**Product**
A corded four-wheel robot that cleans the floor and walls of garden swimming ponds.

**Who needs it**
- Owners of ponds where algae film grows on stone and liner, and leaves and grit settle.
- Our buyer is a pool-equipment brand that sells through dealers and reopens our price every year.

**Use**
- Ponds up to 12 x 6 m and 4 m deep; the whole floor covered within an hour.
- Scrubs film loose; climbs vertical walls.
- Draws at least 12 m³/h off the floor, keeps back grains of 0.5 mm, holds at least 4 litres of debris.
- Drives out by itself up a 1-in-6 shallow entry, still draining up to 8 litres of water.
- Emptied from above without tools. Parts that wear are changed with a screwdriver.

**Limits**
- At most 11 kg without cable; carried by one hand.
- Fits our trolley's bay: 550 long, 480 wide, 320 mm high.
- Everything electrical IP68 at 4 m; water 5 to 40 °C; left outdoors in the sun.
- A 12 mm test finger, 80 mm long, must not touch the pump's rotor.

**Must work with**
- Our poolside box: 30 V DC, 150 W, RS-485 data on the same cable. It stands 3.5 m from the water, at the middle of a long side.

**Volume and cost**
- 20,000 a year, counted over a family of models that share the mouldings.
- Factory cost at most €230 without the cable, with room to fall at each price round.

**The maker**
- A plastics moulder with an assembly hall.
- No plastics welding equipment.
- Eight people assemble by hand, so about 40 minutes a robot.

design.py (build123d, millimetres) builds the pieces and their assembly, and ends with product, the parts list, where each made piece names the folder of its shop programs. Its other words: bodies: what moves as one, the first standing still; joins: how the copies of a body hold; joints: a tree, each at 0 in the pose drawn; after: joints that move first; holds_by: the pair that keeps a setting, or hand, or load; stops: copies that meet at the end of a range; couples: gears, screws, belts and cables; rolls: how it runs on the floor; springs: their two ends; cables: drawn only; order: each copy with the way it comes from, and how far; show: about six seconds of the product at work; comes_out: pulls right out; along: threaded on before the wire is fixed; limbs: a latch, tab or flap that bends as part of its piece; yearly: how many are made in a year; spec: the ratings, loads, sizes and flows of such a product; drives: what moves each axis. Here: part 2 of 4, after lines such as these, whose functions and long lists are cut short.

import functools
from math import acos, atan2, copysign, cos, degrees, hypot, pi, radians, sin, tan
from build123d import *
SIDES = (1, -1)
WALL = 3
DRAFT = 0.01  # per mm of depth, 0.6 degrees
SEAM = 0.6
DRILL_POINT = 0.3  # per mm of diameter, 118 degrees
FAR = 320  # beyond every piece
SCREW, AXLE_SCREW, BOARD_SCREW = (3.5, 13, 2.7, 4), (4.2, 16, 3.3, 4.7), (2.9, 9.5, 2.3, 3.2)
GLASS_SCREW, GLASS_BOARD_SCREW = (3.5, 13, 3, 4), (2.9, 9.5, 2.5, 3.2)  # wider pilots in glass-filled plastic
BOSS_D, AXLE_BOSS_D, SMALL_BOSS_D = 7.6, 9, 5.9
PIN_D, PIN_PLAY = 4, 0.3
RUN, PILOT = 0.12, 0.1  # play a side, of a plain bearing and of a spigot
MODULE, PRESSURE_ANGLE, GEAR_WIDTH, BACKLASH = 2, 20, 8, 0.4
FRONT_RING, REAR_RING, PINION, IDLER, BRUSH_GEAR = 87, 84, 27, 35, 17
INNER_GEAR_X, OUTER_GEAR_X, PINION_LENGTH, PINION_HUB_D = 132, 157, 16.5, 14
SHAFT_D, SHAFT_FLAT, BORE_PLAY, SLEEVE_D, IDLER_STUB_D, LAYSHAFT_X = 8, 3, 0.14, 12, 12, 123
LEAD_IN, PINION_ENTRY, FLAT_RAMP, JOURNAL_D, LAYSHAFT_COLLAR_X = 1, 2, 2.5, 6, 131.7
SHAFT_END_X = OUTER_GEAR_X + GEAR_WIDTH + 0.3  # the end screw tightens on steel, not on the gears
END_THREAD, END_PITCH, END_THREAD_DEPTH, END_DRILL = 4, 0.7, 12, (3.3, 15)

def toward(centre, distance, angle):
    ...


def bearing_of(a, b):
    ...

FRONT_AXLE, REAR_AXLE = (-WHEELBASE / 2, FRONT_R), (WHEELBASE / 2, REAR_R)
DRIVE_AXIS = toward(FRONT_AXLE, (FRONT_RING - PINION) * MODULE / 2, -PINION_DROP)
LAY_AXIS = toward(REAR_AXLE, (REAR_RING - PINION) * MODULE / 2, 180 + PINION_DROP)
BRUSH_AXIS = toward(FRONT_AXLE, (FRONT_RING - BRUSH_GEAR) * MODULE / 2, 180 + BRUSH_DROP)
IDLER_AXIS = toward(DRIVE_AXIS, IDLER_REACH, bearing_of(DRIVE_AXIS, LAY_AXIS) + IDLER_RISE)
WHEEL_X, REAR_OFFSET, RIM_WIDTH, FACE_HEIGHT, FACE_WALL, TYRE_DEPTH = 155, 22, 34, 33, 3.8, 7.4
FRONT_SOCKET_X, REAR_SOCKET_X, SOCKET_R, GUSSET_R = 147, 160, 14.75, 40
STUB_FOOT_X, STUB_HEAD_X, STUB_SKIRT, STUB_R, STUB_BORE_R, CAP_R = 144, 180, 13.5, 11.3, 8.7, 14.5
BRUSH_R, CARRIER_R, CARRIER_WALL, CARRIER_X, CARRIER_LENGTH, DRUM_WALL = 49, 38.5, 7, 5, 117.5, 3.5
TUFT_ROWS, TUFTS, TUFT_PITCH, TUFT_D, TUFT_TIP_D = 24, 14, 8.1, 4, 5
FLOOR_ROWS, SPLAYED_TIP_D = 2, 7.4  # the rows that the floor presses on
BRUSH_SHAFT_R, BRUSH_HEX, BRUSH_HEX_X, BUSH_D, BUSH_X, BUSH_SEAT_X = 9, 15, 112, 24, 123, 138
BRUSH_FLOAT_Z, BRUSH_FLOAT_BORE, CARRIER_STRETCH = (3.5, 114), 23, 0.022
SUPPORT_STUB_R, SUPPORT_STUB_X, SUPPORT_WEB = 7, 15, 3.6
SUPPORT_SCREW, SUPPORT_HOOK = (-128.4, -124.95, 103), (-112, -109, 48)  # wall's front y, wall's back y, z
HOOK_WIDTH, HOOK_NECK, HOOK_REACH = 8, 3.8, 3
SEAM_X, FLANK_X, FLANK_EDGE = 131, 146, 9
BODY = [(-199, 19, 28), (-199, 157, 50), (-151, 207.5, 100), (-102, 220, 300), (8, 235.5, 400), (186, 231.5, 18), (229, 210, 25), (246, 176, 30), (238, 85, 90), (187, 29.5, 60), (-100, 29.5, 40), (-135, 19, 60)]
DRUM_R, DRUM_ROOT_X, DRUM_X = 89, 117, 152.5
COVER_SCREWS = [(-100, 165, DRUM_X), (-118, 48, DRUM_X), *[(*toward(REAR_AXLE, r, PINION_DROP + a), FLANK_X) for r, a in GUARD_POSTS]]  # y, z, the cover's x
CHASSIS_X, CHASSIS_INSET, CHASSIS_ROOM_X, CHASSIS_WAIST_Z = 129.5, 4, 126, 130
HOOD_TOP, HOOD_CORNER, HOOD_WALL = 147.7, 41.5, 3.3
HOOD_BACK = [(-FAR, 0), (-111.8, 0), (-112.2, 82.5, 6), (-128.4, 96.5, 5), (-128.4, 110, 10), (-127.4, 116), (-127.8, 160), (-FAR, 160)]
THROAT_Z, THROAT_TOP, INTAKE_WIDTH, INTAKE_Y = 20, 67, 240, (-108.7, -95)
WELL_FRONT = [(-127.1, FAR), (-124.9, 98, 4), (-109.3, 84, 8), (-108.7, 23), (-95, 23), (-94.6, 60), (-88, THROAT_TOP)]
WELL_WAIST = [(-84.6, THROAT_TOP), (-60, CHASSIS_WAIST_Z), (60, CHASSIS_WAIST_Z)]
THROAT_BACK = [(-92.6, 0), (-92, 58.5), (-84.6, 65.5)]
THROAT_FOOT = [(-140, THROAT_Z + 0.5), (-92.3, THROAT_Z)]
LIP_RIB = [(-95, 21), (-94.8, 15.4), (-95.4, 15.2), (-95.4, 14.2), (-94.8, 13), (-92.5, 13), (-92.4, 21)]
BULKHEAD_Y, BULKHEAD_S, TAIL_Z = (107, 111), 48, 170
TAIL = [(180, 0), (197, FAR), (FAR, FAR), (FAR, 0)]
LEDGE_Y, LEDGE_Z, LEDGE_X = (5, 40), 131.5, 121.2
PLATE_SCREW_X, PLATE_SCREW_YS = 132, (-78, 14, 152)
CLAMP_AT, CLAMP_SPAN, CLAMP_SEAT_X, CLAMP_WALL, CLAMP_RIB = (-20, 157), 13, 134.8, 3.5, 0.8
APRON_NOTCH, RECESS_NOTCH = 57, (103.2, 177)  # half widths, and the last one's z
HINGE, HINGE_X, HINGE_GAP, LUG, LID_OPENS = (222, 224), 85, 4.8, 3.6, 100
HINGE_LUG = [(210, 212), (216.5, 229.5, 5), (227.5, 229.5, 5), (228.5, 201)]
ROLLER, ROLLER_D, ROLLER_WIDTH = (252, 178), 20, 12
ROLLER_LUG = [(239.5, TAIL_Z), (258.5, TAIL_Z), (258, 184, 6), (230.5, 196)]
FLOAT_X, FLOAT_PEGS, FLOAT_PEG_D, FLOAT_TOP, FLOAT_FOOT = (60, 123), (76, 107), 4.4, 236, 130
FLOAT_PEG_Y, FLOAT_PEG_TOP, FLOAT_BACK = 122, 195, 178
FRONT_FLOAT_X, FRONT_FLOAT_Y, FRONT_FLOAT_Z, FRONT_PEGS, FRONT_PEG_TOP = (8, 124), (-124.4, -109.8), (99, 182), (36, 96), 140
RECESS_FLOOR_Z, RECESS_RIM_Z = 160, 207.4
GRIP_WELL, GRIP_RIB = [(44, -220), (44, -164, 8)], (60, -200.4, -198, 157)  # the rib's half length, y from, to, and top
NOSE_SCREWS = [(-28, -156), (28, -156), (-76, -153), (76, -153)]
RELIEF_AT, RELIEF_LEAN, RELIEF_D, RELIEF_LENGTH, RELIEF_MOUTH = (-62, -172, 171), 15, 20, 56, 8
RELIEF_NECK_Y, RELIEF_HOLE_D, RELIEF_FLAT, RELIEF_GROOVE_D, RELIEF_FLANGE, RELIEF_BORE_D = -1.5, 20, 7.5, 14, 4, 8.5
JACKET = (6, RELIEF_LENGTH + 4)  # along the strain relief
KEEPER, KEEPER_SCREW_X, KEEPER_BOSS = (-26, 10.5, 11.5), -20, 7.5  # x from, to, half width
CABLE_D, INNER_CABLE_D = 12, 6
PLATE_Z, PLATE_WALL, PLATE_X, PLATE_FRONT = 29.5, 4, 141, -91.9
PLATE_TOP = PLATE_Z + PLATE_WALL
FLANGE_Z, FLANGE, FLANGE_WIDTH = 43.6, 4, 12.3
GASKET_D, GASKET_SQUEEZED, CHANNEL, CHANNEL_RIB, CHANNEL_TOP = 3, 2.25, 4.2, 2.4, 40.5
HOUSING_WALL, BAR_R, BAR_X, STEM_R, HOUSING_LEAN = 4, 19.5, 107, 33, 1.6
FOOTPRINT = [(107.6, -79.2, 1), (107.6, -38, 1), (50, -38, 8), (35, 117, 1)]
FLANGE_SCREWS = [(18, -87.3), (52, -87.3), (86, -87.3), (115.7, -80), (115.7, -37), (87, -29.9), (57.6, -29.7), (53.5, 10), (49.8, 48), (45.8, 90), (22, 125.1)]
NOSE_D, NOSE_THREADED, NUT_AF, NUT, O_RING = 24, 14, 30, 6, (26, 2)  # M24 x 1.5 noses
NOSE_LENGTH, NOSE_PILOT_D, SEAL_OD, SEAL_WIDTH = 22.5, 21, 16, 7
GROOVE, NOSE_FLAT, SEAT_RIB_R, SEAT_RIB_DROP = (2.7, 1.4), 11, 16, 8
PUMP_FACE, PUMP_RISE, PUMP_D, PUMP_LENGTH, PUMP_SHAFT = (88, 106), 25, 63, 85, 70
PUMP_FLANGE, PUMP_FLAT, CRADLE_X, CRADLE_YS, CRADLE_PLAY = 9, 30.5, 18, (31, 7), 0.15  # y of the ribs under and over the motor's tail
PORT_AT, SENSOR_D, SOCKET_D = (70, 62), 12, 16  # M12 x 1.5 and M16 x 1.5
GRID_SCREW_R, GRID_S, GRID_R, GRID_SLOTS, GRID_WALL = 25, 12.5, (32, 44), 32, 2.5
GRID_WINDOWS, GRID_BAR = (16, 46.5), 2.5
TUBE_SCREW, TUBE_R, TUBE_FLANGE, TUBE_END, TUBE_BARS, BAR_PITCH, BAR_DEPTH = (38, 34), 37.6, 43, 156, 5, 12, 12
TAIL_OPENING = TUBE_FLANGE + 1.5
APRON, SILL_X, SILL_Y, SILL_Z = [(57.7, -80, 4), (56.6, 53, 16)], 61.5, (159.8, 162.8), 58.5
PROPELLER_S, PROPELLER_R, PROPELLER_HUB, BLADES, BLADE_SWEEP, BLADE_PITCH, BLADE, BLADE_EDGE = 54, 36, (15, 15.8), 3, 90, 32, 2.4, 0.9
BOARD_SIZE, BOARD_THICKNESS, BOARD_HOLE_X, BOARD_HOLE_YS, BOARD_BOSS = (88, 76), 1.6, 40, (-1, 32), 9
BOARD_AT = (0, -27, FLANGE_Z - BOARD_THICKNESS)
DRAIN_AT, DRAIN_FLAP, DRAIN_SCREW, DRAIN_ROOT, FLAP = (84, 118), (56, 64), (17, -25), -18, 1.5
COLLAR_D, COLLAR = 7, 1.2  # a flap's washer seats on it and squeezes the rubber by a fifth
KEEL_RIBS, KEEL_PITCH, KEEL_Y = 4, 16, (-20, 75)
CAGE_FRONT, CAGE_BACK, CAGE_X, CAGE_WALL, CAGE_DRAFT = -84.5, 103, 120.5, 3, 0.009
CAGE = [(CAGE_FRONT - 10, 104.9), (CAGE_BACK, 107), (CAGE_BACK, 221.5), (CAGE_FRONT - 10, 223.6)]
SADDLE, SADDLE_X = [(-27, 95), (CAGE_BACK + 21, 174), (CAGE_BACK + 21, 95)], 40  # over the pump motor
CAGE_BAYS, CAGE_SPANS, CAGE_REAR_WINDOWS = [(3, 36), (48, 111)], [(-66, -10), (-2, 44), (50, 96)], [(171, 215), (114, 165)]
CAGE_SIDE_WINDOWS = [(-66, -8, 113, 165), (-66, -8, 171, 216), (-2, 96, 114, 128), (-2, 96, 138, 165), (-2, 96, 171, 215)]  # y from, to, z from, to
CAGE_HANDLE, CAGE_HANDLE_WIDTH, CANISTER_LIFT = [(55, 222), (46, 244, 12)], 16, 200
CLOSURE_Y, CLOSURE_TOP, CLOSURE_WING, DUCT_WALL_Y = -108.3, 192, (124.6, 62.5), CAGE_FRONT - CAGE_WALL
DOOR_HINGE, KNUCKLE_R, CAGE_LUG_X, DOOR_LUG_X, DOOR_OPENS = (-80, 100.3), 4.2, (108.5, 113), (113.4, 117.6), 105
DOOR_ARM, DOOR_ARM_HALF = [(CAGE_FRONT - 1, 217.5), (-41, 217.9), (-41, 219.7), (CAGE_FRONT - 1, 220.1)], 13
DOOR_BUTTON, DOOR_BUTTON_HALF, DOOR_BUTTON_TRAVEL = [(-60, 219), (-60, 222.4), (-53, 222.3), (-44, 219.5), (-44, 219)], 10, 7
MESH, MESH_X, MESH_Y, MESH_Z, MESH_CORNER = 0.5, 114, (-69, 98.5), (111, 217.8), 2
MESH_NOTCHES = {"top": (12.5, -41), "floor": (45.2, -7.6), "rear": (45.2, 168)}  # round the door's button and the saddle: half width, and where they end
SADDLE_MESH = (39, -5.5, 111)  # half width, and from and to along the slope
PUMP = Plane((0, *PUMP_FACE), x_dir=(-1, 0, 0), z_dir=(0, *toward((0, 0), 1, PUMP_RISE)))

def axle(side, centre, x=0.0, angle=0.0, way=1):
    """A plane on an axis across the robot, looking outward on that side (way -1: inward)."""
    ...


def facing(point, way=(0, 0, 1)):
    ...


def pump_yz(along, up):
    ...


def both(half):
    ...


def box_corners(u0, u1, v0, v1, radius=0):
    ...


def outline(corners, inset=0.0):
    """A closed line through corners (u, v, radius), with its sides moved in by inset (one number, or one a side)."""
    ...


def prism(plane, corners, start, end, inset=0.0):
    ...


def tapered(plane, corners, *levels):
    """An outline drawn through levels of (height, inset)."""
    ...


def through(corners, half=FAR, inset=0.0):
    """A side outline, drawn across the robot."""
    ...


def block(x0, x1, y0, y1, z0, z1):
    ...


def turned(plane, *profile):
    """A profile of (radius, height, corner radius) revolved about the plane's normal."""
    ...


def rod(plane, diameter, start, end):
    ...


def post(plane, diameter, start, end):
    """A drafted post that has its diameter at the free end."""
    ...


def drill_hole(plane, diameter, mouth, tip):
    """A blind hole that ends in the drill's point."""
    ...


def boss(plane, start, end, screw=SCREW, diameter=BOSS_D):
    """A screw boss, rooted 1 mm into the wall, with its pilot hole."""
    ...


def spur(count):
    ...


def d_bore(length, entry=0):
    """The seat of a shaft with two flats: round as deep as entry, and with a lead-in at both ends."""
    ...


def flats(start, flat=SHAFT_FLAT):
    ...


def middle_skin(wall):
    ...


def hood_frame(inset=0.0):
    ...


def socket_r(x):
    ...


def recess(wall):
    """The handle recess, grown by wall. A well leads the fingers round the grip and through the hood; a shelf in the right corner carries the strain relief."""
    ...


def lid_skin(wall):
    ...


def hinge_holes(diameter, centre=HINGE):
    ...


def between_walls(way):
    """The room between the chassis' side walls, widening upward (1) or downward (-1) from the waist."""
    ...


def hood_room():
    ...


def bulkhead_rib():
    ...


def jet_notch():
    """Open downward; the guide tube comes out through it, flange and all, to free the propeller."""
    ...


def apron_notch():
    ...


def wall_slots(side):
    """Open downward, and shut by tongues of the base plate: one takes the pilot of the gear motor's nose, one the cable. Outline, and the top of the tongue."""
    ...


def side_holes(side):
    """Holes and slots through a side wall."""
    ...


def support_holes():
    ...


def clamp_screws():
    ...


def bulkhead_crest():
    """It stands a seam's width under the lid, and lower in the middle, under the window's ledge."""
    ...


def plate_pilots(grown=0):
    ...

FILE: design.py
def make_chassis(drilled=True):
    rib, foot = bulkhead_rib(), lambda along: (pump_yz(along, -130))
    with BuildPart() as chassis:
        # Tub and brush hood
        add(through(BODY, CHASSIS_X, CHASSIS_INSET) & through([(-130.5, 0), (FAR, 0), (FAR, FAR), (-127.3, FAR)]))
        # The well's walls rise to the lid and the nose, so that the pump draws through the intake
        rim = through([(-114.4, 200), (-113.8, 260), (BULKHEAD_Y[1] - 1, 260), (BULKHEAD_Y[1] - 0.4, 200)], CHASSIS_X) - block(1 - CHASSIS_ROOM_X, CHASSIS_ROOM_X - 1, -FAR, FAR, 0, FAR)
        add(rim & Pos(0, 2, 0) * lid_skin(WALL + SEAM))
        add(prism(Plane.XZ, both([RECESS_NOTCH, (RECESS_NOTCH[0] + 1.4, 235)]), 120, 135), mode=Mode.SUBTRACT)
        add(hood_frame() & middle_skin(-0.3))
        add(through([*THROAT_FOOT, (-92.1, PLATE_TOP + 1), (-140, PLATE_TOP + 1)], CHASSIS_X))
        add(hood_room(), mode=Mode.SUBTRACT)
        # Intake throat, filter well and tail
        add(through([*WELL_FRONT, *WELL_WAIST, *rib[:2]]) & between_walls(1), mode=Mode.SUBTRACT)
        add(through([*THROAT_BACK, *WELL_WAIST, rib[0], foot(BULKHEAD_S)]) & between_walls(-1), mode=Mode.SUBTRACT)
        add((through([rib[2], rib[3], foot(BULKHEAD_S + WALL), (250, FAR)]) & between_walls(1)) - through(TAIL), mode=Mode.SUBTRACT)
        tail = through(BODY, inset=CHASSIS_INSET + WALL) + block(-FAR, FAR, 0, FAR, 0, TAIL_Z)
        add(tail & through(TAIL) & between_walls(-1), mode=Mode.SUBTRACT)
        add(block(-INTAKE_WIDTH / 2, INTAKE_WIDTH / 2, *INTAKE_Y, THROAT_Z - 1, 23.5), mode=Mode.SUBTRACT)
        add(through(LIP_RIB, INTAKE_WIDTH / 2))
        add(bulkhead_crest())
        add([apron_notch(), jet_notch()], mode=Mode.SUBTRACT)
        # The fingers' well goes through the hood, whose rib backs the grip from inside
        add(recess(0) & block(-FAR, FAR, -FAR, FAR, 0, HOOD_TOP + 1), mode=Mode.SUBTRACT)
        add(tapered(Plane.XY, box_corners(-GRIP_RIB[0], *GRIP_RIB[:3]), (HOOD_TOP - 1, 0), (GRIP_RIB[3] - 1, 0.15), (GRIP_RIB[3], 0.7)))
        for x, y in NOSE_SCREWS:
            add(boss(facing((x, y, 0)), HOOD_TOP, RECESS_FLOOR_Z - WALL))
            add(rod(facing((x, y, HOOD_TOP)), SCREW[2], -1.2, 1), mode=Mode.SUBTRACT)
        for side in SIDES:
            # Axle sockets, idler stub and bosses
            for centre, end in ((FRONT_AXLE, FRONT_SOCKET_X), (REAR_AXLE, REAR_SOCKET_X)):
                bore, root = lambda x: STUB_R + PILOT / 2 + DRAFT * (x - STUB_FOOT_X), CHASSIS_X - 1
                add(turned(axle(side, centre), (bore(root), root), (socket_r(root), root), (socket_r(end - 0.4), end - 0.4), (socket_r(end) - 0.4, end), (bore(end) + 0.4, end), (bore(end - 0.4), end - 0.4)))
                add(boss(axle(side, centre), CHASSIS_X, STUB_FOOT_X, AXLE_SCREW, AXLE_BOSS_D))
                gussets = turned(axle(side, centre), (STUB_R + 2, CHASSIS_X - 1), (GUSSET_R, CHASSIS_X - 1), (GUSSET_R - 0.1, CHASSIS_X + 1), (STUB_R + 2, FLANK_X - WALL - 1))
                add(gussets & tapered(axle(side, centre), box_corners(-1.1, 1.1, -FAR, FAR), (CHASSIS_X - 2, -0.15), (FLANK_X, 0)))
            stub, tip = IDLER_STUB_D / 2, FLANK_X - WALL - 0.5
            add(turned(axle(side, IDLER_AXIS), (stub - 2.6, CHASSIS_X - 1), (stub + 2, CHASSIS_X - 1), (stub + 2, INNER_GEAR_X - 1.3), (stub, INNER_GEAR_X - 1.3), (stub - 0.12, tip - 0.5), (stub - 0.6, tip), (stub - 2.4, tip)))
            add(post(axle(side, LAY_AXIS), 2 * JOURNAL_D, CHASSIS_X - 1, LAYSHAFT_COLLAR_X))
            add(post(axle(side, BRUSH_AXIS), BUSH_D + 6, CHASSIS_X - 1, BUSH_SEAT_X))
            add([boss(axle(side, (y, z)), CHASSIS_X, x - WALL) for y, z, x in COVER_SCREWS])
            for y in PLATE_SCREW_YS:
                plan = [(side * (CHASSIS_X - 1), y - 4), (side * (PLATE_SCREW_X + 3.8), y - 3.8, 3.5), (side * (PLATE_SCREW_X + 3.8), y + 3.8, 3.5), (side * (CHASSIS_X - 1), y + 4)]
                add(prism(Plane.XY, plan, PLATE_TOP, PLATE_TOP + 14) & prism(Plane.XZ, both([(PLATE_X, 0), (PLATE_X, PLATE_TOP + 13), (CHASSIS_ROOM_X, PLATE_TOP + 13.3)]), -FAR, FAR))
            add(block(*sorted((side * LEDGE_X, side * (CHASSIS_ROOM_X + 1))), *LEDGE_Y, LEDGE_Z - WALL, LEDGE_Z))
            for way in SIDES:
                for lug, gap in ((HINGE_LUG, HINGE_GAP), (ROLLER_LUG, ROLLER_WIDTH + 1)):
                    x = side * HINGE_X + way * (gap + LUG) / 2
                    add(through(lug) & tapered(Plane.XY, box_corners(x - LUG / 2, x + LUG / 2, 190, 270), (lug[0][1] - 12, -0.1), (lug[0][1] + 28, 0.3)))
            for x in FLOAT_PEGS:
                add(post(facing((side * x, FLOAT_PEG_Y, 0)), FLOAT_PEG_D - 0.5, 140, FLOAT_PEG_TOP) - prism(PUMP, box_corners(-FAR, FAR, -FAR, FAR), 0, BULKHEAD_S + 1))
            add([post(facing((side * x, sum(FRONT_FLOAT_Y) / 2, 0)), FLOAT_PEG_D - 0.5, 87, FRONT_PEG_TOP) - hood_room() for x in FRONT_PEGS])
            add(side_holes(side), mode=Mode.SUBTRACT)
        # Two ribs bite into the cable under its clamp
        add([tapered(axle(-1, CLAMP_AT), box_corners(way * 3.5 - 0.8, way * 3.5 + 0.8, -3.2, 3.2), (CHASSIS_X - 1, -0.4), (CHASSIS_X + CLAMP_RIB, 0.3)) for way in SIDES])
        for centre in clamp_screws():
            add(boss(axle(-1, centre), CHASSIS_X, CLAMP_SEAT_X, BOARD_SCREW, SMALL_BOSS_D))
            add(rod(axle(-1, centre), BOARD_SCREW[2] - 0.1, CHASSIS_X - 0.9, CHASSIS_X + 1), mode=Mode.SUBTRACT)
        add(plate_pilots() + support_holes(), mode=Mode.SUBTRACT)
        if drilled:
            add(hinge_holes(PIN_D - 0.05) + hinge_holes(PIN_D - 0.05, ROLLER), mode=Mode.SUBTRACT)
    return chassis.part


def make_rear_float():
    """About the middle between its pegs."""
    half = (FLOAT_X[1] - FLOAT_X[0]) / 2
    with BuildPart() as part:
        add(tapered(Plane.XY, box_corners(-half, half, BULKHEAD_Y[1] + 1, FLOAT_BACK, 5), (FLOAT_FOOT, 1.7), (FLOAT_TOP, 0)))
        add(prism(PUMP, box_corners(-FAR, FAR, -FAR, FAR), 0, BULKHEAD_S + WALL), mode=Mode.SUBTRACT)
        add([post(facing((x - sum(FLOAT_X) / 2, FLOAT_PEG_Y, 0)), FLOAT_PEG_D - 0.8, FLOAT_FOOT - 1, FLOAT_PEG_TOP + 2) for x in FLOAT_PEGS], mode=Mode.SUBTRACT)
    return part.part


def make_front_float():
    """It stands before the canister, trapped under the nose; about the middle between its pegs."""
    half, (foot, top) = (FRONT_FLOAT_X[1] - FRONT_FLOAT_X[0]) / 2, FRONT_FLOAT_Z
    with BuildPart() as part:
        add(tapered(Plane.XY, box_corners(-half, half, *FRONT_FLOAT_Y, 3), (foot, DRAFT * (top - foot)), (top, 0)))
        add([post(facing((x - sum(FRONT_FLOAT_X) / 2, sum(FRONT_FLOAT_Y) / 2, 0)), FLOAT_PEG_D - 0.8, foot - 1, FRONT_PEG_TOP + 2) for x in FRONT_PEGS], mode=Mode.SUBTRACT)
    return part.part


def make_cable_clamp():
    """A bar that two screws draw down on the cable."""
    with BuildPart() as clamp:
        with BuildSketch():
            RectangleRounded(CLAMP_SPAN + 9, 12, 2)
            with GridLocations(CLAMP_SPAN, 0, 2, 1):
                Circle(BOARD_SCREW[3] / 2, mode=Mode.SUBTRACT)
        extrude(amount=CLAMP_WALL, taper=1)
    return clamp.part


def make_relief_keeper():
    """A fork under the nose's shelf, in the strain relief's groove: it takes the pull on the cable; its screw only keeps it there."""
    tail, tip, half = KEEPER
    gap = RELIEF_GROOVE_D / 2 + 0.15
    with BuildPart() as keeper:
        with BuildSketch():
            add(Face(outline(box_corners(tail, tip, -half, half, 2))))
            Circle(gap, mode=Mode.SUBTRACT)
            add(Face(outline([(0, -gap), (tip - 3, -gap), (tip + 1, -gap - 1.5), (tip + 1, gap + 1.5), (tip - 3, gap), (0, gap)])), mode=Mode.SUBTRACT)
        extrude(amount=-WALL)
        add(post(facing((KEEPER_SCREW_X, 0, 0)), SMALL_BOSS_D, -1, -KEEPER_BOSS))
        add(post(facing((KEEPER_SCREW_X, 0, 0)), BOARD_SCREW[2] - 0.1, 1, -KEEPER_BOSS - 1), mode=Mode.SUBTRACT)
    return keeper.part


def make_roller():
    radius, half, bore = ROLLER_D / 2, ROLLER_WIDTH / 2, (PIN_D + PIN_PLAY) / 2
    with BuildPart() as part:
        with BuildSketch(Plane.XZ):
            side = [(bore, half), (bore + 2, half), (bore + 2.2, 1.2), (radius - 2.5, 1.2), (radius - 2.3, half), (radius - 0.2, half, 1)]
            add(Face(outline([*side, (radius, 0), *[(r, -z, *rest) for r, z, *rest in reversed(side)]])))
        revolve(axis=Axis.Z)
    return part.part


def make_intake_lip():
    """A channel that snaps over the beaded rib behind the intake, with a trailing blade."""
    with BuildPart() as lip:
        with BuildSketch(Plane.YZ):
            Polygon(*lip_section(), align=None)
        extrude(amount=INTAKE_WIDTH / 2, both=True)
    return lip.part


def lip_section():
    front, (back, foot), top = LIP_RIB[1][0], LIP_RIB[-2], THROAT_Z - 0.5
    return [(front - 1.6, top), (front - 2.2, foot + 2), (front - 2.2, foot - 2), (back + 3, 3), (back + 4.4, 3.6), (back + 1.6, foot - 1.5), (back + 1.6, top), (back, top), *LIP_RIB[-2:0:-1], (front, top)]


def make_cable_end():
    """The end of the floating jacket, in the strain relief's coordinates."""
    with BuildPart() as end:
        add(rod(Plane.XY, CABLE_D, *JACKET))
    return end.part


def make_strain_relief():
    """Moulded onto the cable's jacket. Its foot and its grooved neck stand aslant, so that it leans back; a flat on the neck keys it in the nose."""
    radius, shelf, mouth = RELIEF_D / 2, Plane.XY.rotated((RELIEF_LEAN, 0, 0)), RELIEF_LENGTH - RELIEF_MOUTH
    neck, groove, foot = RELIEF_HOLE_D / 2 - 0.15, RELIEF_GROOVE_D / 2, -2 * WALL - RELIEF_FLANGE
    with BuildPart() as relief:
        add(turned(Plane.XY, (0, -5), (radius + 2.5, -5), (radius + 2.5, 17, 3), (radius + 0.3, 21, 2), (radius - 0.3, RELIEF_LENGTH, 1.5), (0, RELIEF_LENGTH)) & rod(shelf, FAR, 0, FAR))
        add(turned(shelf.shift_origin(shelf.y_dir * RELIEF_NECK_Y), (0, 1), (neck, 1), (neck, -WALL), (groove, -WALL), (groove, -2 * WALL), (neck, -2 * WALL), (neck, foot + 1), (neck - 1, foot), (0, foot)) - block(RELIEF_FLAT, FAR, -FAR, FAR, -FAR, FAR))
        add(turned(Plane.XY, (0, foot - 5), (RELIEF_BORE_D / 2 + 0.3, foot - 5), (RELIEF_BORE_D / 2, JACKET[0]), (CABLE_D / 2, JACKET[0]), (CABLE_D / 2, mouth), (CABLE_D / 2 + 1, mouth),
                   (CABLE_D / 2 + 1.6, RELIEF_LENGTH + 1), (0, RELIEF_LENGTH + 1)), mode=Mode.SUBTRACT)
        for k in range(4):
            way = SIDES[k % 2]
            with Locations(Pos(0, way * -(radius + 2), 22 + 7 * k) * Rot(25 * way, 0, 0)):
                Box(3 * radius, radius, 2, mode=Mode.SUBTRACT)
    return relief.part


# ---------------------------------------------------------------- gears and brush


def gear_web(count, hub):
    """The two pockets that leave a web between a gear's hub and rim."""
    rim = (count / 2 - 1.25) * MODULE - 2.6
    return [turned(Plane.XY.offset(GEAR_WIDTH / 2), (hub, way * 1.4, 0.6), (rim - 0.1, way * 1.4, 0.6), (rim, way * 4.5), (hub - 0.1, way * 4.5)) for way in SIDES]


def make_pinion():
    with BuildPart() as gear:
        with BuildSketch():
            add(spur(PINION))
        extrude(amount=GEAR_WIDTH)
        add(gear_web(PINION, PINION_HUB_D / 2 + 0.2), mode=Mode.SUBTRACT)
        add(post(Plane.XY, PINION_HUB_D, GEAR_WIDTH / 2, PINION_LENGTH))
        chamfer(gear.edges().sort_by(Axis.Z)[-1], 0.4)
        add(d_bore(PINION_LENGTH, PINION_ENTRY), mode=Mode.SUBTRACT)
    return gear.part


def make_idler():
    bore, end = IDLER_STUB_D / 2 + 0.15, FLANK_X - WALL - 0.4 - INNER_GEAR_X
    with BuildPart() as gear:
        with BuildSketch():
            add(spur(IDLER))
        extrude(amount=GEAR_WIDTH)
        add(gear_web(IDLER, bore + 2.8), mode=Mode.SUBTRACT)
        add([post(Plane.XY, 2 * bore + 5, GEAR_WIDTH / 2, z) for z in (-1, end)])
        add(turned(Plane.XY, (0, -2), (bore + 0.02, -2), (bore - 0.11, end + 1), (0, end + 1)), mode=Mode.SUBTRACT)
    return gear.part


def make_sleeve():
    """The layshaft's outer journal, keyed on its flats."""
    with BuildPart() as sleeve:
        with BuildSketch(Plane.XZ):
            add(Face(outline([(0, 0), (SLEEVE_D / 2 - 0.3, 0), (SLEEVE_D / 2, 0.3), (SLEEVE_D / 2 + 0.2, REAR_OFFSET), (0, REAR_OFFSET)])))
        revolve(axis=Axis.Z)
        add(d_bore(REAR_OFFSET), mode=Mode.SUBTRACT)
    return sleeve.part


LAYSHAFT_LENGTH, LAYSHAFT_JOURNAL, LAYSHAFT_FLATS = SHAFT_END_X + REAR_OFFSET - LAYSHAFT_X, LAYSHAFT_COLLAR_X - LAYSHAFT_X, INNER_GEAR_X + PINION_ENTRY - LAYSHAFT_X


def make_layshaft():
    """Its collar stops on the chassis' boss."""
    with BuildPart() as shaft:
        add([rod(Plane.XY, JOURNAL_D, 0, LAYSHAFT_JOURNAL), rod(Plane.XY, SHAFT_D, LAYSHAFT_JOURNAL, LAYSHAFT_LENGTH)])
        ends = shaft.edges().filter_by(GeomType.CIRCLE).sort_by(Axis.Z)
        chamfer([ends[0], ends[-1]], 0.5)
        add(flats(LAYSHAFT_FLATS), mode=Mode.SUBTRACT)
        end = Plane.XY.offset(LAYSHAFT_LENGTH)
        add([drill_hole(end, END_DRILL[0], 1, -END_DRILL[1]), rod(end, END_THREAD, -END_THREAD_DEPTH, 1)], mode=Mode.SUBTRACT)
    return shaft.part


def hexagon(across):
    return [toward((0, 0), across / 2 / cos(pi / 6), 60 * k) for k in range(6)]


def brush_shaft_r(x):
    return BRUSH_SHAFT_R + DRAFT * (x - BUSH_X)


def make_brush_gear():
    """Teeth from z = 0 outward, the shaft toward the brush."""
    shoulder, tip = CARRIER_X + CARRIER_LENGTH - OUTER_GEAR_X, BRUSH_HEX_X - OUTER_GEAR_X
    with BuildPart() as gear:
        with BuildSketch():
            add(spur(BRUSH_GEAR))
        extrude(amount=GEAR_WIDTH)
        add(turned(Plane.XY, (0, 1), (brush_shaft_r(OUTER_GEAR_X + 1), 1), (brush_shaft_r(shoulder + OUTER_GEAR_X), shoulder), (0, shoulder)))
        add(tapered(Plane.XY, hexagon(BRUSH_HEX), (tip, 0.1), (shoulder, 0)))
        add(turned(Plane.XY, (0, GEAR_WIDTH + 1), (12, GEAR_WIDTH + 1), (11.8, WALL, 0.6), (6.6, WALL), (6.1, shoulder + 2), (5, shoulder), (4.9, tip + WALL), (AXLE_SCREW[3] / 2, tip + WALL), (AXLE_SCREW[3] / 2, tip - 1), (0, tip - 1)), mode=Mode.SUBTRACT)
    return gear.part


def make_brush_bush():
    """Shut in between its seat and the side cover, which takes the brush's end thrust."""
    seat, end, radius = BUSH_SEAT_X - BUSH_X, DRUM_X - WALL - 0.3 - BUSH_X, BUSH_D / 2 + 0.045
    with BuildPart() as bush:
        with BuildSketch(Plane.XZ):
            add(Face(outline([(brush_shaft_r(BUSH_X) + 0.15, 0), (radius - 0.6, 0), (radius + DRAFT * 0.6, 0.6), (radius + DRAFT * seat, seat), (radius + 3, seat), (radius + 3, seat + 2.5),
                              (radius + 0.3, seat + 2.5), (radius + 0.15, end), (brush_shaft_r(BUSH_X + end) + 0.65, end), (brush_shaft_r(BUSH_X + end - 0.5) + 0.15, end - 0.5)])))
        revolve(axis=Axis.Z)
    return bush.part


def carrier_r(z):
    return CARRIER_R + 0.009 * (CARRIER_LENGTH / 2 - z)


TUFT_HEIGHTS = [CARRIER_LENGTH / 2 + (k - (TUFTS - 1) / 2) * TUFT_PITCH - 0.5 for k in range(TUFTS)]
TUFT_ANGLES = [360 * k / TUFT_ROWS for k in range(TUFT_ROWS)]
TUFT_HOLE_TIP = CARRIER_R - CARRIER_WALL + 1


def drum_r(z):
    return carrier_r(z) - CARRIER_WALL


def make_brush_carrier(drilled=True):
    """The sleeve that holds the tufts; its bore is drawn as moulded, smaller than the drum that it is stretched over."""
    with BuildPart() as carrier:
        with BuildSketch(Plane.XZ):
            add(Face(outline([(drum_r(0) * (1 - CARRIER_STRETCH), 0), (carrier_r(0), 0), (carrier_r(CARRIER_LENGTH), CARRIER_LENGTH), (drum_r(CARRIER_LENGTH) * (1 - CARRIER_STRETCH), CARRIER_LENGTH)])))
        revolve(axis=Axis.Z)
        if drilled:
            add([drill_hole(facing((0, 0, z), (*toward((0, 0), 1, angle), 0)), TUFT_D, BRUSH_R, TUFT_HOLE_TIP) for angle in TUFT_ANGLES for z in TUFT_HEIGHTS], mode=Mode.SUBTRACT)
    return carrier.part


def make_brush_drum():
    """Open toward the middle of the robot; the gear's hexagon drives its closed end."""
    floor, hub = CARRIER_LENGTH - WALL, BRUSH_HEX_X - CARRIER_X
    with BuildPart() as drum:
        with BuildSketch(Plane.XZ):
            add(Face(outline([(drum_r(0) - DRUM_WALL, 0), (drum_r(0), 0), (drum_r(CARRIER_LENGTH - 1), CARRIER_LENGTH - 1), (drum_r(CARRIER_LENGTH) - 1, CARRIER_LENGTH), (0, CARRIER_LENGTH), (0, hub),
                              (10.8, hub), (11, floor), (drum_r(floor) - DRUM_WALL, floor)])))
        revolve(axis=Axis.Z)
        add(tapered(Plane.XY, hexagon(BRUSH_HEX), (hub - 1, 0.06), (CARRIER_LENGTH + 1, -0.06)), mode=Mode.SUBTRACT)
        with BuildSketch(Plane.XY.offset(floor - 1)):
            with PolarLocations(20, 2, 30):
                Circle(4)
        extrude(amount=WALL + 2, mode=Mode.SUBTRACT)
    return drum.part


def make_brush_float():
    """It fills the drum and lightens the nose, so that the jet can hold the robot on a wall."""
    low, high = BRUSH_FLOAT_Z
    outside = lambda z: drum_r(z) - DRUM_WALL - 0.2
    with BuildPart() as part:
        with BuildSketch(Plane.XZ):
            add(Face(outline([(BRUSH_FLOAT_BORE / 2 - DRAFT * (high - low), low), (outside(low), low), (outside(high), high, 3), (BRUSH_FLOAT_BORE / 2, high)])))
        revolve(axis=Axis.Z)
    return part.part


def tuft_row(reach, tip):
    root, knot = TUFT_HOLE_TIP + DRILL_POINT * TUFT_D, TUFT_D / 2 + 0.1
    with BuildPart() as row:
        add([turned(facing((0, 0, z), (1, 0, 0)), (0, root), (knot, root), (knot, CARRIER_R + 0.6), (tip / 2, reach), (0, reach)) for z in TUFT_HEIGHTS])
    return row.part


def make_tuft_row():
    return tuft_row(BRUSH_R, TUFT_TIP_D)


def make_splayed_row():
    """The same row as it lies under the brush, half a pitch off the vertical: the floor spreads its filaments and takes up their extra length."""
    lean = pi / TUFT_ROWS
    return tuft_row((BRUSH_AXIS[1] - SPLAYED_TIP_D / 2 * sin(lean)) / cos(lean), SPLAYED_TIP_D)


def support_stub_r(x):
    return SUPPORT_STUB_R - DRAFT * x


def make_roller_core():
    """A flanged tube in the carrier's coordinates."""
    seat, end = drum_r(0) - DRUM_WALL, BRUSH_HEX_X - CARRIER_X
    bore, floor, back = lambda z: support_stub_r(z + CARRIER_X) + 0.2, end - 17, -2.7
    with BuildPart() as core:
        with BuildSketch(Plane.XZ):
            add(Face(outline([(bore(back) + 0.5, back), (drum_r(0) - 0.05, back), (drum_r(0), 0), (seat + 0.045, 0), (seat + 0.02, 2.5), (seat - 0.5, 3), (seat - 2.2, 3), (seat - 2.3, 0), (bore(0) + 2.6, 0, 1), (bore(floor) + 2.6, floor + 2.6, 1),
                              (AXLE_BOSS_D / 2 + 0.15, floor + 2.6), (AXLE_BOSS_D / 2, end), (AXLE_SCREW[2] / 2, end), (AXLE_SCREW[2] / 2 - 0.15, floor + 2.6), (0, floor + 2.6), (0, floor), (bore(floor), floor, 1), (bore(back + 0.5), back + 0.5)])))
        revolve(axis=Axis.Z)
    return core.part


def support_pilot():
    return post(facing((0, SUPPORT_SCREW[0], SUPPORT_SCREW[2]), (0, -1, 0)), BOARD_SCREW[2] - 0.1, -2, 6.8)


def make_centre_support():
    """It hooks into the hood's back wall; its one screw is reached through the filter well."""
    (top_y, _, top_z), (low_y, hook_y, low_z) = SUPPORT_SCREW, SUPPORT_HOOK
    y, z = BRUSH_AXIS
    web = [(top_y + 1, top_z + 4), (y - 36.5, z + 23, 34), (y - 36.5, z - 36.5, 36), (y + 20, z - 36.5, 34), (low_y + 2, z - 10), (low_y + 2, top_z + 4)]
    neck = low_z + HOOK_NECK
    hook = [(low_y - 4, low_z), (hook_y + 3.2, low_z, 1.5), (hook_y + 3.2, neck + HOOK_REACH, 1), (hook_y + 0.5, neck + HOOK_REACH), (hook_y + 0.15, neck), (low_y - 4, neck)]
    with BuildPart() as support:
        for side in SIDES:
            add(tapered(Plane.YZ, web, (0, 0), (side * SUPPORT_WEB / 2, 0.1)))
            add(turned(axle(side, BRUSH_AXIS), (0, 0), (support_stub_r(0), 0), (support_stub_r(SUPPORT_STUB_X - 0.6), SUPPORT_STUB_X - 0.6), (support_stub_r(SUPPORT_STUB_X) - 0.6, SUPPORT_STUB_X), (0, SUPPORT_STUB_X)))
            add(turned(axle(side, BRUSH_AXIS), (0, 0), (4.2, 0), (4.4, SUPPORT_STUB_X + 1), (0, SUPPORT_STUB_X + 1)), mode=Mode.SUBTRACT)
        add([turned(facing((0, top_y, top_z), (0, -1, 0)), (0, -1), (SMALL_BOSS_D / 2, -1), (SMALL_BOSS_D / 2, 8.6, 2), (0, 8.6)), block(-3, 3, top_y - 2.2, top_y + 1, top_z - 7, top_z + 4.5)])
        add(through(HOOD_BACK), mode=Mode.INTERSECT)
        add([tapered(Plane.YZ, hook, (0, 0), (side * HOOK_WIDTH / 2, 0.05)) for side in SIDES])
        add(support_pilot(), mode=Mode.SUBTRACT)
    return support.part


# ---------------------------------------------------------------- motor block


def tunnel(centre, radius, depth):
    """A round roof on two leaning walls."""
    top, foot = radius * tan(radians(45 - HOUSING_LEAN / 2)), radius / cos(radians(HOUSING_LEAN)) + depth * tan(radians(HOUSING_LEAN))
    return [(centre[0] - foot, centre[1] - depth), (centre[0] + foot, centre[1] - depth), (centre[0] + top, centre[1] + radius, radius), (centre[0] - top, centre[1] + radius, radius)]


def housing_body(wall):
    """The T of the housing: the room inside, grown by wall."""
    ends = prism(Plane.XZ, both([(BAR_X + 1.03 * wall + 0.009 * (DRIVE_AXIS[1] + BAR_R - z), z) for z in (20, 120)]), 0, 100)
    bar = through(tunnel(DRIVE_AXIS, BAR_R + wall, 45)) & ends
    stem = prism(PUMP, tunnel((0, 0), STEM_R + wall, 100), -200, wall) & block(-FAR, FAR, DRIVE_AXIS[0], FAR, FLANGE_Z - 6, FAR)
    return bar + stem


def stem_wall(side, wall=HOUSING_WALL):
    """Where the supply's socket (right) and the pressure sensor (left) sit, looking out of the stem."""
    up = PUMP.to_local_coords(Vector(0, *PORT_AT)).Y
    normal = Vector(side * cos(radians(HOUSING_LEAN)), 0, 0) + PUMP.y_dir * sin(radians(HOUSING_LEAN))
    return facing(Vector(side * (STEM_R / cos(radians(HOUSING_LEAN)) - up * tan(radians(HOUSING_LEAN))), *PORT_AT) + normal * wall, normal)


def port_d(side):
    return SENSOR_D if side > 0 else SOCKET_D


def seal_band(*levels):
    """A band along the seal's line, through levels of (z, from, to), which count outward from that line."""
    edge = lambda k: tapered(Plane.XY, both(FOOTPRINT), *[(level[0], -HOUSING_WALL / 2 - level[k]) for level in levels])
    return edge(2) - edge(1)


def cradle(y, root, tip):
    """A rib across the stem that lies round the pump motor's tail."""
    return tapered(Plane.XY, box_corners(-CRADLE_X, CRADLE_X, y - 1.2, y + 1.2), (root, -0.1), (tip, 0.15)) - rod(PUMP, PUMP_D + 2 * CRADLE_PLAY, -FAR, 0)


def board_holes():
    return [(side * BOARD_HOLE_X, y) for side in SIDES for y in BOARD_HOLE_YS]


def board_bosses():
    return [facing((BOARD_AT[0] + x, BOARD_AT[1] + y, FLANGE_Z)) for x, y in board_holes()]


def flange_screws():
    return [(side * x, y) for side in SIDES for x, y in FLANGE_SCREWS]


def grid_screws():
    return [PUMP.shift_origin(PUMP.from_local_coords((side * GRID_SCREW_R, 0, 0))) for side in SIDES]


def housing_holes(side):
    key = tapered(axle(side, DRIVE_AXIS), box_corners(-NOSE_FLAT, NOSE_FLAT, -NOSE_D, NOSE_D), (BAR_X - 2, -0.09), (BAR_X + HOUSING_WALL + 2, -0.18))
    return [post(axle(side, DRIVE_AXIS), NOSE_D + 0.2, BAR_X + HOUSING_WALL + 1, BAR_X - 1) & key, post(facing(stem_wall(side).origin, (side, 0, 0)), port_d(side) + 0.4, 1, -HOUSING_WALL - 1)]

def make_motor_housing(drilled=True):
    keel = through([pump_yz(HOUSING_WALL - 1, 0), pump_yz(GRID_S, 0), pump_yz(GRID_S, -SMALL_BOSS_D / 2), pump_yz(HOUSING_WALL - 1, -25)])
    with BuildPart() as housing:
        add(housing_body(HOUSING_WALL) & block(-FAR, FAR, -FAR, FAR, FLANGE_Z + 1, FAR))
        add(tapered(Plane.XY, both(FOOTPRINT), (FLANGE_Z, -FLANGE_WIDTH), (FLANGE_Z + FLANGE, 0.1 - FLANGE_WIDTH)))
        add(housing_body(0), mode=Mode.SUBTRACT)
        # The tongue pilots the housing in the base plate's channel and squeezes the gasket; the board hangs under the flange
        tip, half = PLATE_TOP + GASKET_SQUEEZED, CHANNEL / 2 - 2 * PILOT
        add(seal_band((tip, -half, half), (FLANGE_Z, -half - 0.08, half + 0.08)))
        add([post(place, BOSS_D, 1, BOARD_BOSS + 2.5) - housing_body(0) for place in board_bosses()])
        add([post(place, GLASS_BOARD_SCREW[2] - 0.1, -1, BOARD_BOSS) for place in board_bosses()], mode=Mode.SUBTRACT)
        add(cradle(CRADLE_YS[1], 110, 90) & housing_body(1))
        for side, plane in zip(SIDES, grid_screws()):
            # The gear motor stands on three ribs of the drafted end wall, its nut on a flat seat; two pads take the pump motor's torque
            ribs = [(SEAT_RIB_R, BAR_R + 1, -SEAT_RIB_DROP, 12), (-BAR_R - 1, -SEAT_RIB_R, -SEAT_RIB_DROP, 12), (-6, 6, SEAT_RIB_R + 0.5, BAR_R + 1)]
            add([prism(Plane.YZ.shift_origin((0, *DRIVE_AXIS)), box_corners(*rib), side * BAR_X, side * (BAR_X + 1)) for rib in ribs])
            pad = [(side * (PUMP_FLAT + 0.3), -10), (side * (STEM_R + 2), -10), (side * (STEM_R + 2), 14), (side * (PUMP_FLAT + 0.02), 14)]
            add(prism(PUMP, pad, 2 - PUMP_FLANGE, 1) & housing_body(1))
            add([rod(axle(side, DRIVE_AXIS, BAR_X + HOUSING_WALL), NUT_AF + 7, 0, 2), *housing_holes(side)], mode=Mode.SUBTRACT)
            x = plane.origin.X
            add(rod(plane, SMALL_BOSS_D - 0.1, HOUSING_WALL - 1, GRID_S))
            add(keel & tapered(Plane.XY, box_corners(x - SMALL_BOSS_D / 2, x + SMALL_BOSS_D / 2, 80, 120), (80, -0.32), (113, 0)))
        if drilled:
            add([rod(PUMP, NOSE_D + 0.3, -1, HOUSING_WALL + 1), *[drill_hole(plane, GLASS_BOARD_SCREW[2], GRID_S + 1, HOUSING_WALL - 0.5) for plane in grid_screws()]], mode=Mode.SUBTRACT)
        with BuildSketch(Plane.XY.offset(FLANGE_Z)):
            with Locations(*flange_screws()):
                Circle(SCREW[3] / 2 + 0.1)
        extrude(amount=FLANGE, taper=1, mode=Mode.SUBTRACT)
    return housing.part


def make_gasket():
    """A round cord in the shape of the channel, drawn as moulded; it is squeezed by a quarter and fills three quarters of its room."""
    line = outline(both(FOOTPRINT), -HOUSING_WALL / 2)
    with BuildPart() as gasket:
        with BuildSketch(Plane(line @ 0, x_dir=(0, 0, 1), z_dir=line % 0)):
            Circle(GASKET_D / 2)
        sweep(path=line)
    return gasket.part


def drain_screws():
    return [(side * DRAIN_AT[0] + way * DRAIN_SCREW[0], DRAIN_AT[1] + DRAIN_SCREW[1]) for side in SIDES for way in SIDES]


def tube_saddle():
    return prism(PUMP, both([(TAIL_OPENING, -TAIL_OPENING, TUBE_FLANGE), (TAIL_OPENING + 2, 60)]), 100, 260)


def make_base_plate():
    cheek = [(SILL_Y[0] + 1, PLATE_TOP - 1), pump_yz(BULKHEAD_S - 0.5, -103.2), pump_yz(BULKHEAD_S - 0.5, -75), (SILL_Y[0] + 1, SILL_Z - 0.4)]
    with BuildPart() as plate:
        add(through(BODY, inset=CHASSIS_INSET - PLATE_WALL) - through(BODY, FAR + 1, CHASSIS_INSET))
        add(tapered(Plane.XY, box_corners(-PLATE_X, PLATE_X, PLATE_FRONT, FAR, 6), (PLATE_Z - 1, 0), (TAIL_Z - SEAM, 1.4)), mode=Mode.INTERSECT)
        add(tube_saddle(), mode=Mode.SUBTRACT)
        # Two ribs make the gasket's channel
        half, outer = CHANNEL / 2, CHANNEL / 2 + CHANNEL_RIB
        add(seal_band((PLATE_TOP - 1, -outer, outer), (CHANNEL_TOP, 0.1 - outer, outer - 0.1)))
        add(seal_band((PLATE_TOP, -half, half), (CHANNEL_TOP - 0.6, -half - 0.08, half + 0.08), (CHANNEL_TOP + 0.2, -half - 0.7, half + 0.7)), mode=Mode.SUBTRACT)
        add(cradle(CRADLE_YS[0], PLATE_TOP - 1, 56))
        # A sill shuts the bulkhead under the guard grid, and tongues the slots in the chassis' walls
        add(tapered(Plane.XY, box_corners(-SILL_X, SILL_X, *SILL_Y), (PLATE_TOP - 1, 0), (SILL_Z, 0.3)))
        for side in SIDES:
            add(through(cheek) & tapered(Plane.XY, box_corners(side * (SILL_X - 3), side * SILL_X, 0, FAR), (PLATE_TOP - 1, 0), (SILL_Z, 0.3)))
            for slot, top in wall_slots(side):
                tongue = through(slot, inset=0.3) & tapered(Plane.XY, box_corners(side * (CHASSIS_X - 4), side * CHASSIS_X, -FAR, FAR), (PLATE_TOP - 1, 0), (top, 0.6))
                add(tongue - rod(axle(side, DRIVE_AXIS), NOSE_PILOT_D + 0.6, BAR_X, FAR))
        add([boss(facing((x, y, 0)), PLATE_TOP, FLANGE_Z, GLASS_SCREW) for x, y in flange_screws()])
        for x, y in drain_screws():
            add([post(facing((x, y, 0)), BOSS_D, PLATE_TOP - 1, PLATE_Z + 14.5), post(facing((x, y, PLATE_Z)), COLLAR_D, 1, -COLLAR)])
            add(post(facing((x, y, PLATE_Z)), GLASS_SCREW[2] - 0.2, -2, 12.5), mode=Mode.SUBTRACT)
        for k in range(KEEL_RIBS):
            x = (k - (KEEL_RIBS - 1) / 2) * KEEL_PITCH
            add(tapered(Plane.XY, box_corners(x - 1.2, x + 1.2, *KEEL_Y), (PLATE_Z - 5, 0.3), (PLATE_Z + 1, 0)))
        with BuildSketch(Plane.XY.offset(PLATE_Z - 1)):
            with Locations(*[(side * PLATE_SCREW_X, y) for side in SIDES for y in PLATE_SCREW_YS]):
                Circle(SCREW[3] / 2)
            with Locations(*[(side * DRAIN_AT[0], DRAIN_AT[1] + 5) for side in SIDES]):
                with GridLocations(16, 0, 3, 1):
                    RectangleRounded(12, 40, 3)
        extrude(amount=PLATE_WALL + 1.5, taper=-1, mode=Mode.SUBTRACT)
    return plate.part


def make_drain_flap():
    with BuildPart() as flap:
        with BuildSketch():
            RectangleRounded(*DRAIN_FLAP, 5)
            with Locations(*[(way * DRAIN_SCREW[0], DRAIN_SCREW[1]) for way in SIDES]):
                Circle(COLLAR_D / 2 + 0.1, mode=Mode.SUBTRACT)
        extrude(amount=FLAP)
    return flap.part


def make_board():
    with BuildPart() as board:
        with BuildSketch():
            RectangleRounded(*BOARD_SIZE, 2)
            with Locations(*board_holes()):
                Circle(BOARD_SCREW[3] / 2, mode=Mode.SUBTRACT)
        extrude(amount=BOARD_THICKNESS)
    return board.part


def grid_r(along):
    return GRID_R[0] + (GRID_R[1] - GRID_R[0]) * (along - GRID_S) / (BULKHEAD_S - GRID_S)


def grid_shut_off():
    """Where the slots are narrowest: radius and height at their lower and upper end."""
    low, high = GRID_WINDOWS
    return (grid_r(low), low), (grid_r(high) - 2.6, high)


def make_guard_grid():
    """Along the pump's axis from the motor's face. Its apron shuts the bulkhead, and its slots pass no child's finger."""
    back, floor, mouth = BULKHEAD_S + WALL, GRID_S + GRID_WALL, GRID_R[1] - 2.6
    with BuildPart() as grid:
        with BuildSketch(Plane.XY.offset(BULKHEAD_S)):
            add(Face(outline(both(APRON))))
            Circle(mouth, mode=Mode.SUBTRACT)
        extrude(amount=WALL)
        with BuildSketch(Plane.XZ):
            add(Face(outline([(19, GRID_S), (GRID_R[0], GRID_S), (GRID_R[1], BULKHEAD_S), (mouth, BULKHEAD_S), (grid_r(floor) - 2.6, floor), (19, floor)])))
        revolve(axis=Axis.Z)
        flank = lambda r: [(r - 0.3 + step, r * tan(pi / GRID_SLOTS) - GRID_BAR / 2 + slope * step) for step, slope in ((-4, 0.05), (0, 0), (4, 0.15))]
        slot = Solid.make_loft([Plane.XY.offset(z) * outline([*flank(r), *[(x, -y) for x, y in reversed(flank(r))]]) for r, z in grid_shut_off()], ruled=True)
        with PolarLocations(0, GRID_SLOTS):
            add(slot, mode=Mode.SUBTRACT)
        for side in SIDES:
            at = facing((side * TUBE_SCREW[0], TUBE_SCREW[1], 0))
            add(post(at, BOSS_D, BULKHEAD_S + 1, back - 13))
            add([post(at, SCREW[2] - 0.1, back + 1, back - 11), rod(facing((side * GRID_SCREW_R, 0, 0)), BOARD_SCREW[3], GRID_S - 1, floor + 1)], mode=Mode.SUBTRACT)
    return grid.part


def make_guide_tube():
    """Its bell mouth pilots in the grid; its two screws are reached through the tail."""
    seat, throat, spigot = BULKHEAD_S + WALL, BULKHEAD_S + 8, GRID_R[1] - 2.6 - 2 * PILOT
    narrow = TUBE_R - DRAFT * (TUBE_END - throat)
    with BuildPart() as tube:
        with BuildSketch(Plane.XY.offset(seat)):
            add(Face(outline(both([(TUBE_FLANGE, -TUBE_FLANGE, TUBE_FLANGE), (TUBE_FLANGE, TUBE_FLANGE, 6)]))))
            Circle(TUBE_R + 2, mode=Mode.SUBTRACT)
            with Locations(*[(side * TUBE_SCREW[0], TUBE_SCREW[1]) for side in SIDES]):
                Circle(SCREW[3] / 2, mode=Mode.SUBTRACT)
        extrude(amount=WALL)
        with BuildSketch(Plane.XZ):
            add(Face(outline([(spigot - 1.6, BULKHEAD_S), (spigot - 0.5, BULKHEAD_S), (spigot - 0.05, BULKHEAD_S + 0.5), (spigot, seat), (TUBE_R + 2.6, seat + WALL),
                              (narrow + 2.6, TUBE_END, 1), (narrow, TUBE_END), (TUBE_R, throat - 4, 6)])))
        revolve(axis=Axis.Z)
        # Bars across the mouth keep fingers from the propeller
        for k in range(TUBE_BARS):
            x = (k - (TUBE_BARS - 1) / 2) * BAR_PITCH
            add(tapered(Plane.XY, box_corners(x - 1.2, x + 1.2, -FAR, FAR), (TUBE_END - BAR_DEPTH, 0.2), (TUBE_END, 0)) & rod(Plane.XY, 2 * narrow + 2, 0, FAR))
    return tube.part


def blade_section(angle, low, high, inner, outer):
    """A radial section of the blades' left-handed screw surface, from low to high about it."""
    z = PROPELLER_HUB[1] / 2 + BLADE_PITCH * angle / 360
    return Plane.XZ.rotated((0, 0, -angle)) * outline(box_corners(inner, outer, z + low, z + high))


def make_propeller():
    """It turns anticlockwise, seen from the tail: so it throws the water rearward, and drag tightens its screw."""
    radius, length = PROPELLER_HUB[0] / 2, PROPELLER_HUB[1]
    with BuildPart() as propeller:
        add(turned(Plane.XY, (0, 0), (radius - 0.1, 0), (radius, length / 2), (radius - 0.1, length), (0, length)))
        half = lambda k: (BLADE - (BLADE - BLADE_EDGE) * (k / 4) ** 2) / 2
        blade = Solid.make_loft([blade_section(BLADE_SWEEP * k / 8, -half(k), half(k), radius - 1, PROPELLER_R) for k in range(-4, 5)])
        with PolarLocations(0, BLADES):
            add(blade)
        add(d_bore(length), mode=Mode.SUBTRACT)
    return propeller.part


# ---------------------------------------------------------------- filter canister and latch


def cage_plan(wall):
    return prism(Plane.XY, both([(CAGE_X - wall - CAGE_DRAFT * (y - CAGE_FRONT), y) for y in (-130, 130)]), 0, FAR)


def cage_body(wall):
    """The cage's outside, moved in by wall; it widens toward its open front."""
    saddle = through(SADDLE, inset=-wall) & tapered(Plane.XY, both([(SADDLE_X + DRAFT * y, y) for y in (-60, 150)]), (80, -1 - wall), (190, 0.1 - wall))
    return (through(CAGE, inset=wall) & cage_plan(wall)) - saddle


def cage_bays(bays):
    return [(side * inner, side * outer) for inner, outer in bays for side in SIDES]


def cage_rear_windows():
    return [tapered(Plane.XZ, box_corners(*bay, *heights), (CAGE_WALL + 1 - CAGE_BACK, 0), (-CAGE_BACK - 1, -0.1)) for k, heights in enumerate(CAGE_REAR_WINDOWS) for bay in cage_bays(CAGE_BAYS[k:])]


def cage_side_windows(side):
    return [tapered(Plane.YZ, box_corners(*window), (side * (CAGE_X - 6), 0.04), (side * (CAGE_X + 1), -0.04)) for window in CAGE_SIDE_WINDOWS]


def handle_opening():
    return tapered(Plane.XZ, both([(CAGE_HANDLE[0][0] - 3.5, 223.6), (CAGE_HANDLE[1][0] - 2.6, CAGE_HANDLE[1][1] - 3.5, 9)]), (-CAGE_FRONT + 5, -0.05), (-CAGE_FRONT - CAGE_HANDLE_WIDTH - 1, 0.2))


def cage_slope(a, b, way):
    """The inner face of the wall between two points (y, z), looking up (1) or down (-1) into it; its origin lies at y = 0."""
    angle = bearing_of(a, b)
    height = a[1] - a[0] * tan(radians(angle)) - way * CAGE_WALL / cos(radians(angle))
    return Plane((0, 0, height), x_dir=(way, 0, 0), z_dir=(0, *toward((0, 0), way, angle + 90)))


def mesh_panels():
    """The outline of each kind of panel, and the inner faces of the cage in which it lies."""
    def notched(name, whole, split):
        half, end = MESH_NOTCHES[name]
        return both([(x, y, MESH_CORNER) for x, y in ((MESH_X, whole), (MESH_X, split), (half, split), (half, end))])

    (front, back), (low, high), middle = MESH_Y, MESH_Z, sum(MESH_Y) / 2
    sides = [Plane((side * (CAGE_X - CAGE_WALL - CAGE_DRAFT * (middle - CAGE_FRONT)), middle, (low + high) / 2), x_dir=(0, 0, 1), z_dir=(side, CAGE_DRAFT, 0)) for side in SIDES]
    return {"top": (notched("top", back, front), [cage_slope(CAGE[3], CAGE[2], 1)]),
            "floor": (notched("floor", front, back), [cage_slope(*CAGE[:2], -1)]),
            "rear": (notched("rear", high, low), [Plane((0, CAGE_BACK - CAGE_WALL, 0), x_dir=(-1, 0, 0), z_dir=(0, 1, 0))]),
            "saddle": (box_corners(-SADDLE_MESH[0], *SADDLE_MESH, MESH_CORNER), [cage_slope(*SADDLE[:2], -1)]),
            "side": (box_corners((low - high) / 2, (high - low) / 2, front - middle, back - middle, MESH_CORNER), sides)}


def door_eyes(diameter):
    return [rod(axle(side, DOOR_HINGE), diameter, CAGE_LUG_X[0] - 1, DOOR_LUG_X[1] + 1) for side in SIDES]


def make_cage(drilled=True):
    back, (y, z) = CAGE_FRONT + CAGE_HANDLE_WIDTH, DOOR_HINGE
    catch, tip = DOOR_BUTTON[0][0], DOOR_BUTTON[-1][0]
    with BuildPart() as cage:
        add(cage_body(0) & block(-FAR, FAR, CAGE_FRONT, FAR, 0, FAR))
        add(cage_body(CAGE_WALL), mode=Mode.SUBTRACT)
        windows = [tapered(Plane.XY, box_corners(*bay, *span), (100, -0.3), (190, 0.6), (226, 0.2)) for bay in cage_bays(CAGE_BAYS) for span in CAGE_SPANS]
        pad = tapered(Plane.XY, box_corners(-DOOR_ARM_HALF - 2.5, DOOR_ARM_HALF + 2.5, CAGE_FRONT, tip + 6), (200, -0.3), (230, 0.3))
        add([window - pad for window in windows], mode=Mode.SUBTRACT)
        add(cage_rear_windows() + cage_side_windows(1) + cage_side_windows(-1), mode=Mode.SUBTRACT)
        add([prism(face, corners, -1, MESH) for corners, faces in mesh_panels().values() for face in faces], mode=Mode.SUBTRACT)
        add((prism(Plane.XZ, both(CAGE_HANDLE), 0, -CAGE_FRONT) & through([(-100, 220), (back + 0.3, 220), (back, 248), (-100, 248)])) - handle_opening() - cage_body(CAGE_WALL / 2))
        # The door's button catches in a hole behind the handle; its hinge hangs under the floor
        add(tapered(Plane.XY, box_corners(-DOOR_BUTTON_HALF, DOOR_BUTTON_HALF, catch, tip), (219, -0.2), (226, -0.3)), mode=Mode.SUBTRACT)
        knuckle = through([(CAGE_FRONT + 0.1, z + 6), (y - KNUCKLE_R + 0.1, z - KNUCKLE_R, KNUCKLE_R), (y + KNUCKLE_R - 0.1, z - KNUCKLE_R, KNUCKLE_R), (y + KNUCKLE_R + 0.2, z + 6)])
        lug = box_corners(LEDGE_Y[0] + 5, LEDGE_Y[1] - 5, LEDGE_Z, LEDGE_Z + WALL)
        for side in SIDES:
            add(knuckle & tapered(Plane.XY, box_corners(side * CAGE_LUG_X[0], side * CAGE_LUG_X[1], -100, -60), (z - 5, 0.05), (z + 7, -0.07)))
            add(tapered(Plane.YZ, lug, (side * (CAGE_X - 2), -0.03), (side * (CHASSIS_ROOM_X - 0.8), 0.04)))
        if drilled:
            add(door_eyes(PIN_D - 0.05), mode=Mode.SUBTRACT)
    return cage.part


def mesh_panel(name):
    """A flat panel of 400 micron polyester mesh, over whose edges the cage is moulded."""
    with BuildPart() as panel:
        with BuildSketch():
            add(Face(outline(mesh_panels()[name][0])))
        extrude(amount=MESH, dir=(0, 0, 1))
    return panel.part


def make_top_mesh():
    return mesh_panel("top")


def make_floor_mesh():
    return mesh_panel("floor")


def make_rear_mesh():
    return mesh_panel("rear")


def make_saddle_mesh():
    return mesh_panel("saddle")


def make_side_mesh():
    return mesh_panel("side")


def catch_window():
    """The way of the steel that makes the button's catching face, through the door's upper edge."""
    catch, top = DOOR_BUTTON[1]
    return tapered(Plane.XZ, box_corners(-DOOR_BUTTON_HALF, DOOR_BUTTON_HALF, top - 2.6, top + 0.2), (-catch, 0), (1 - DUCT_WALL_Y, [-0.28, -1.1, -1.6, -1.1]))
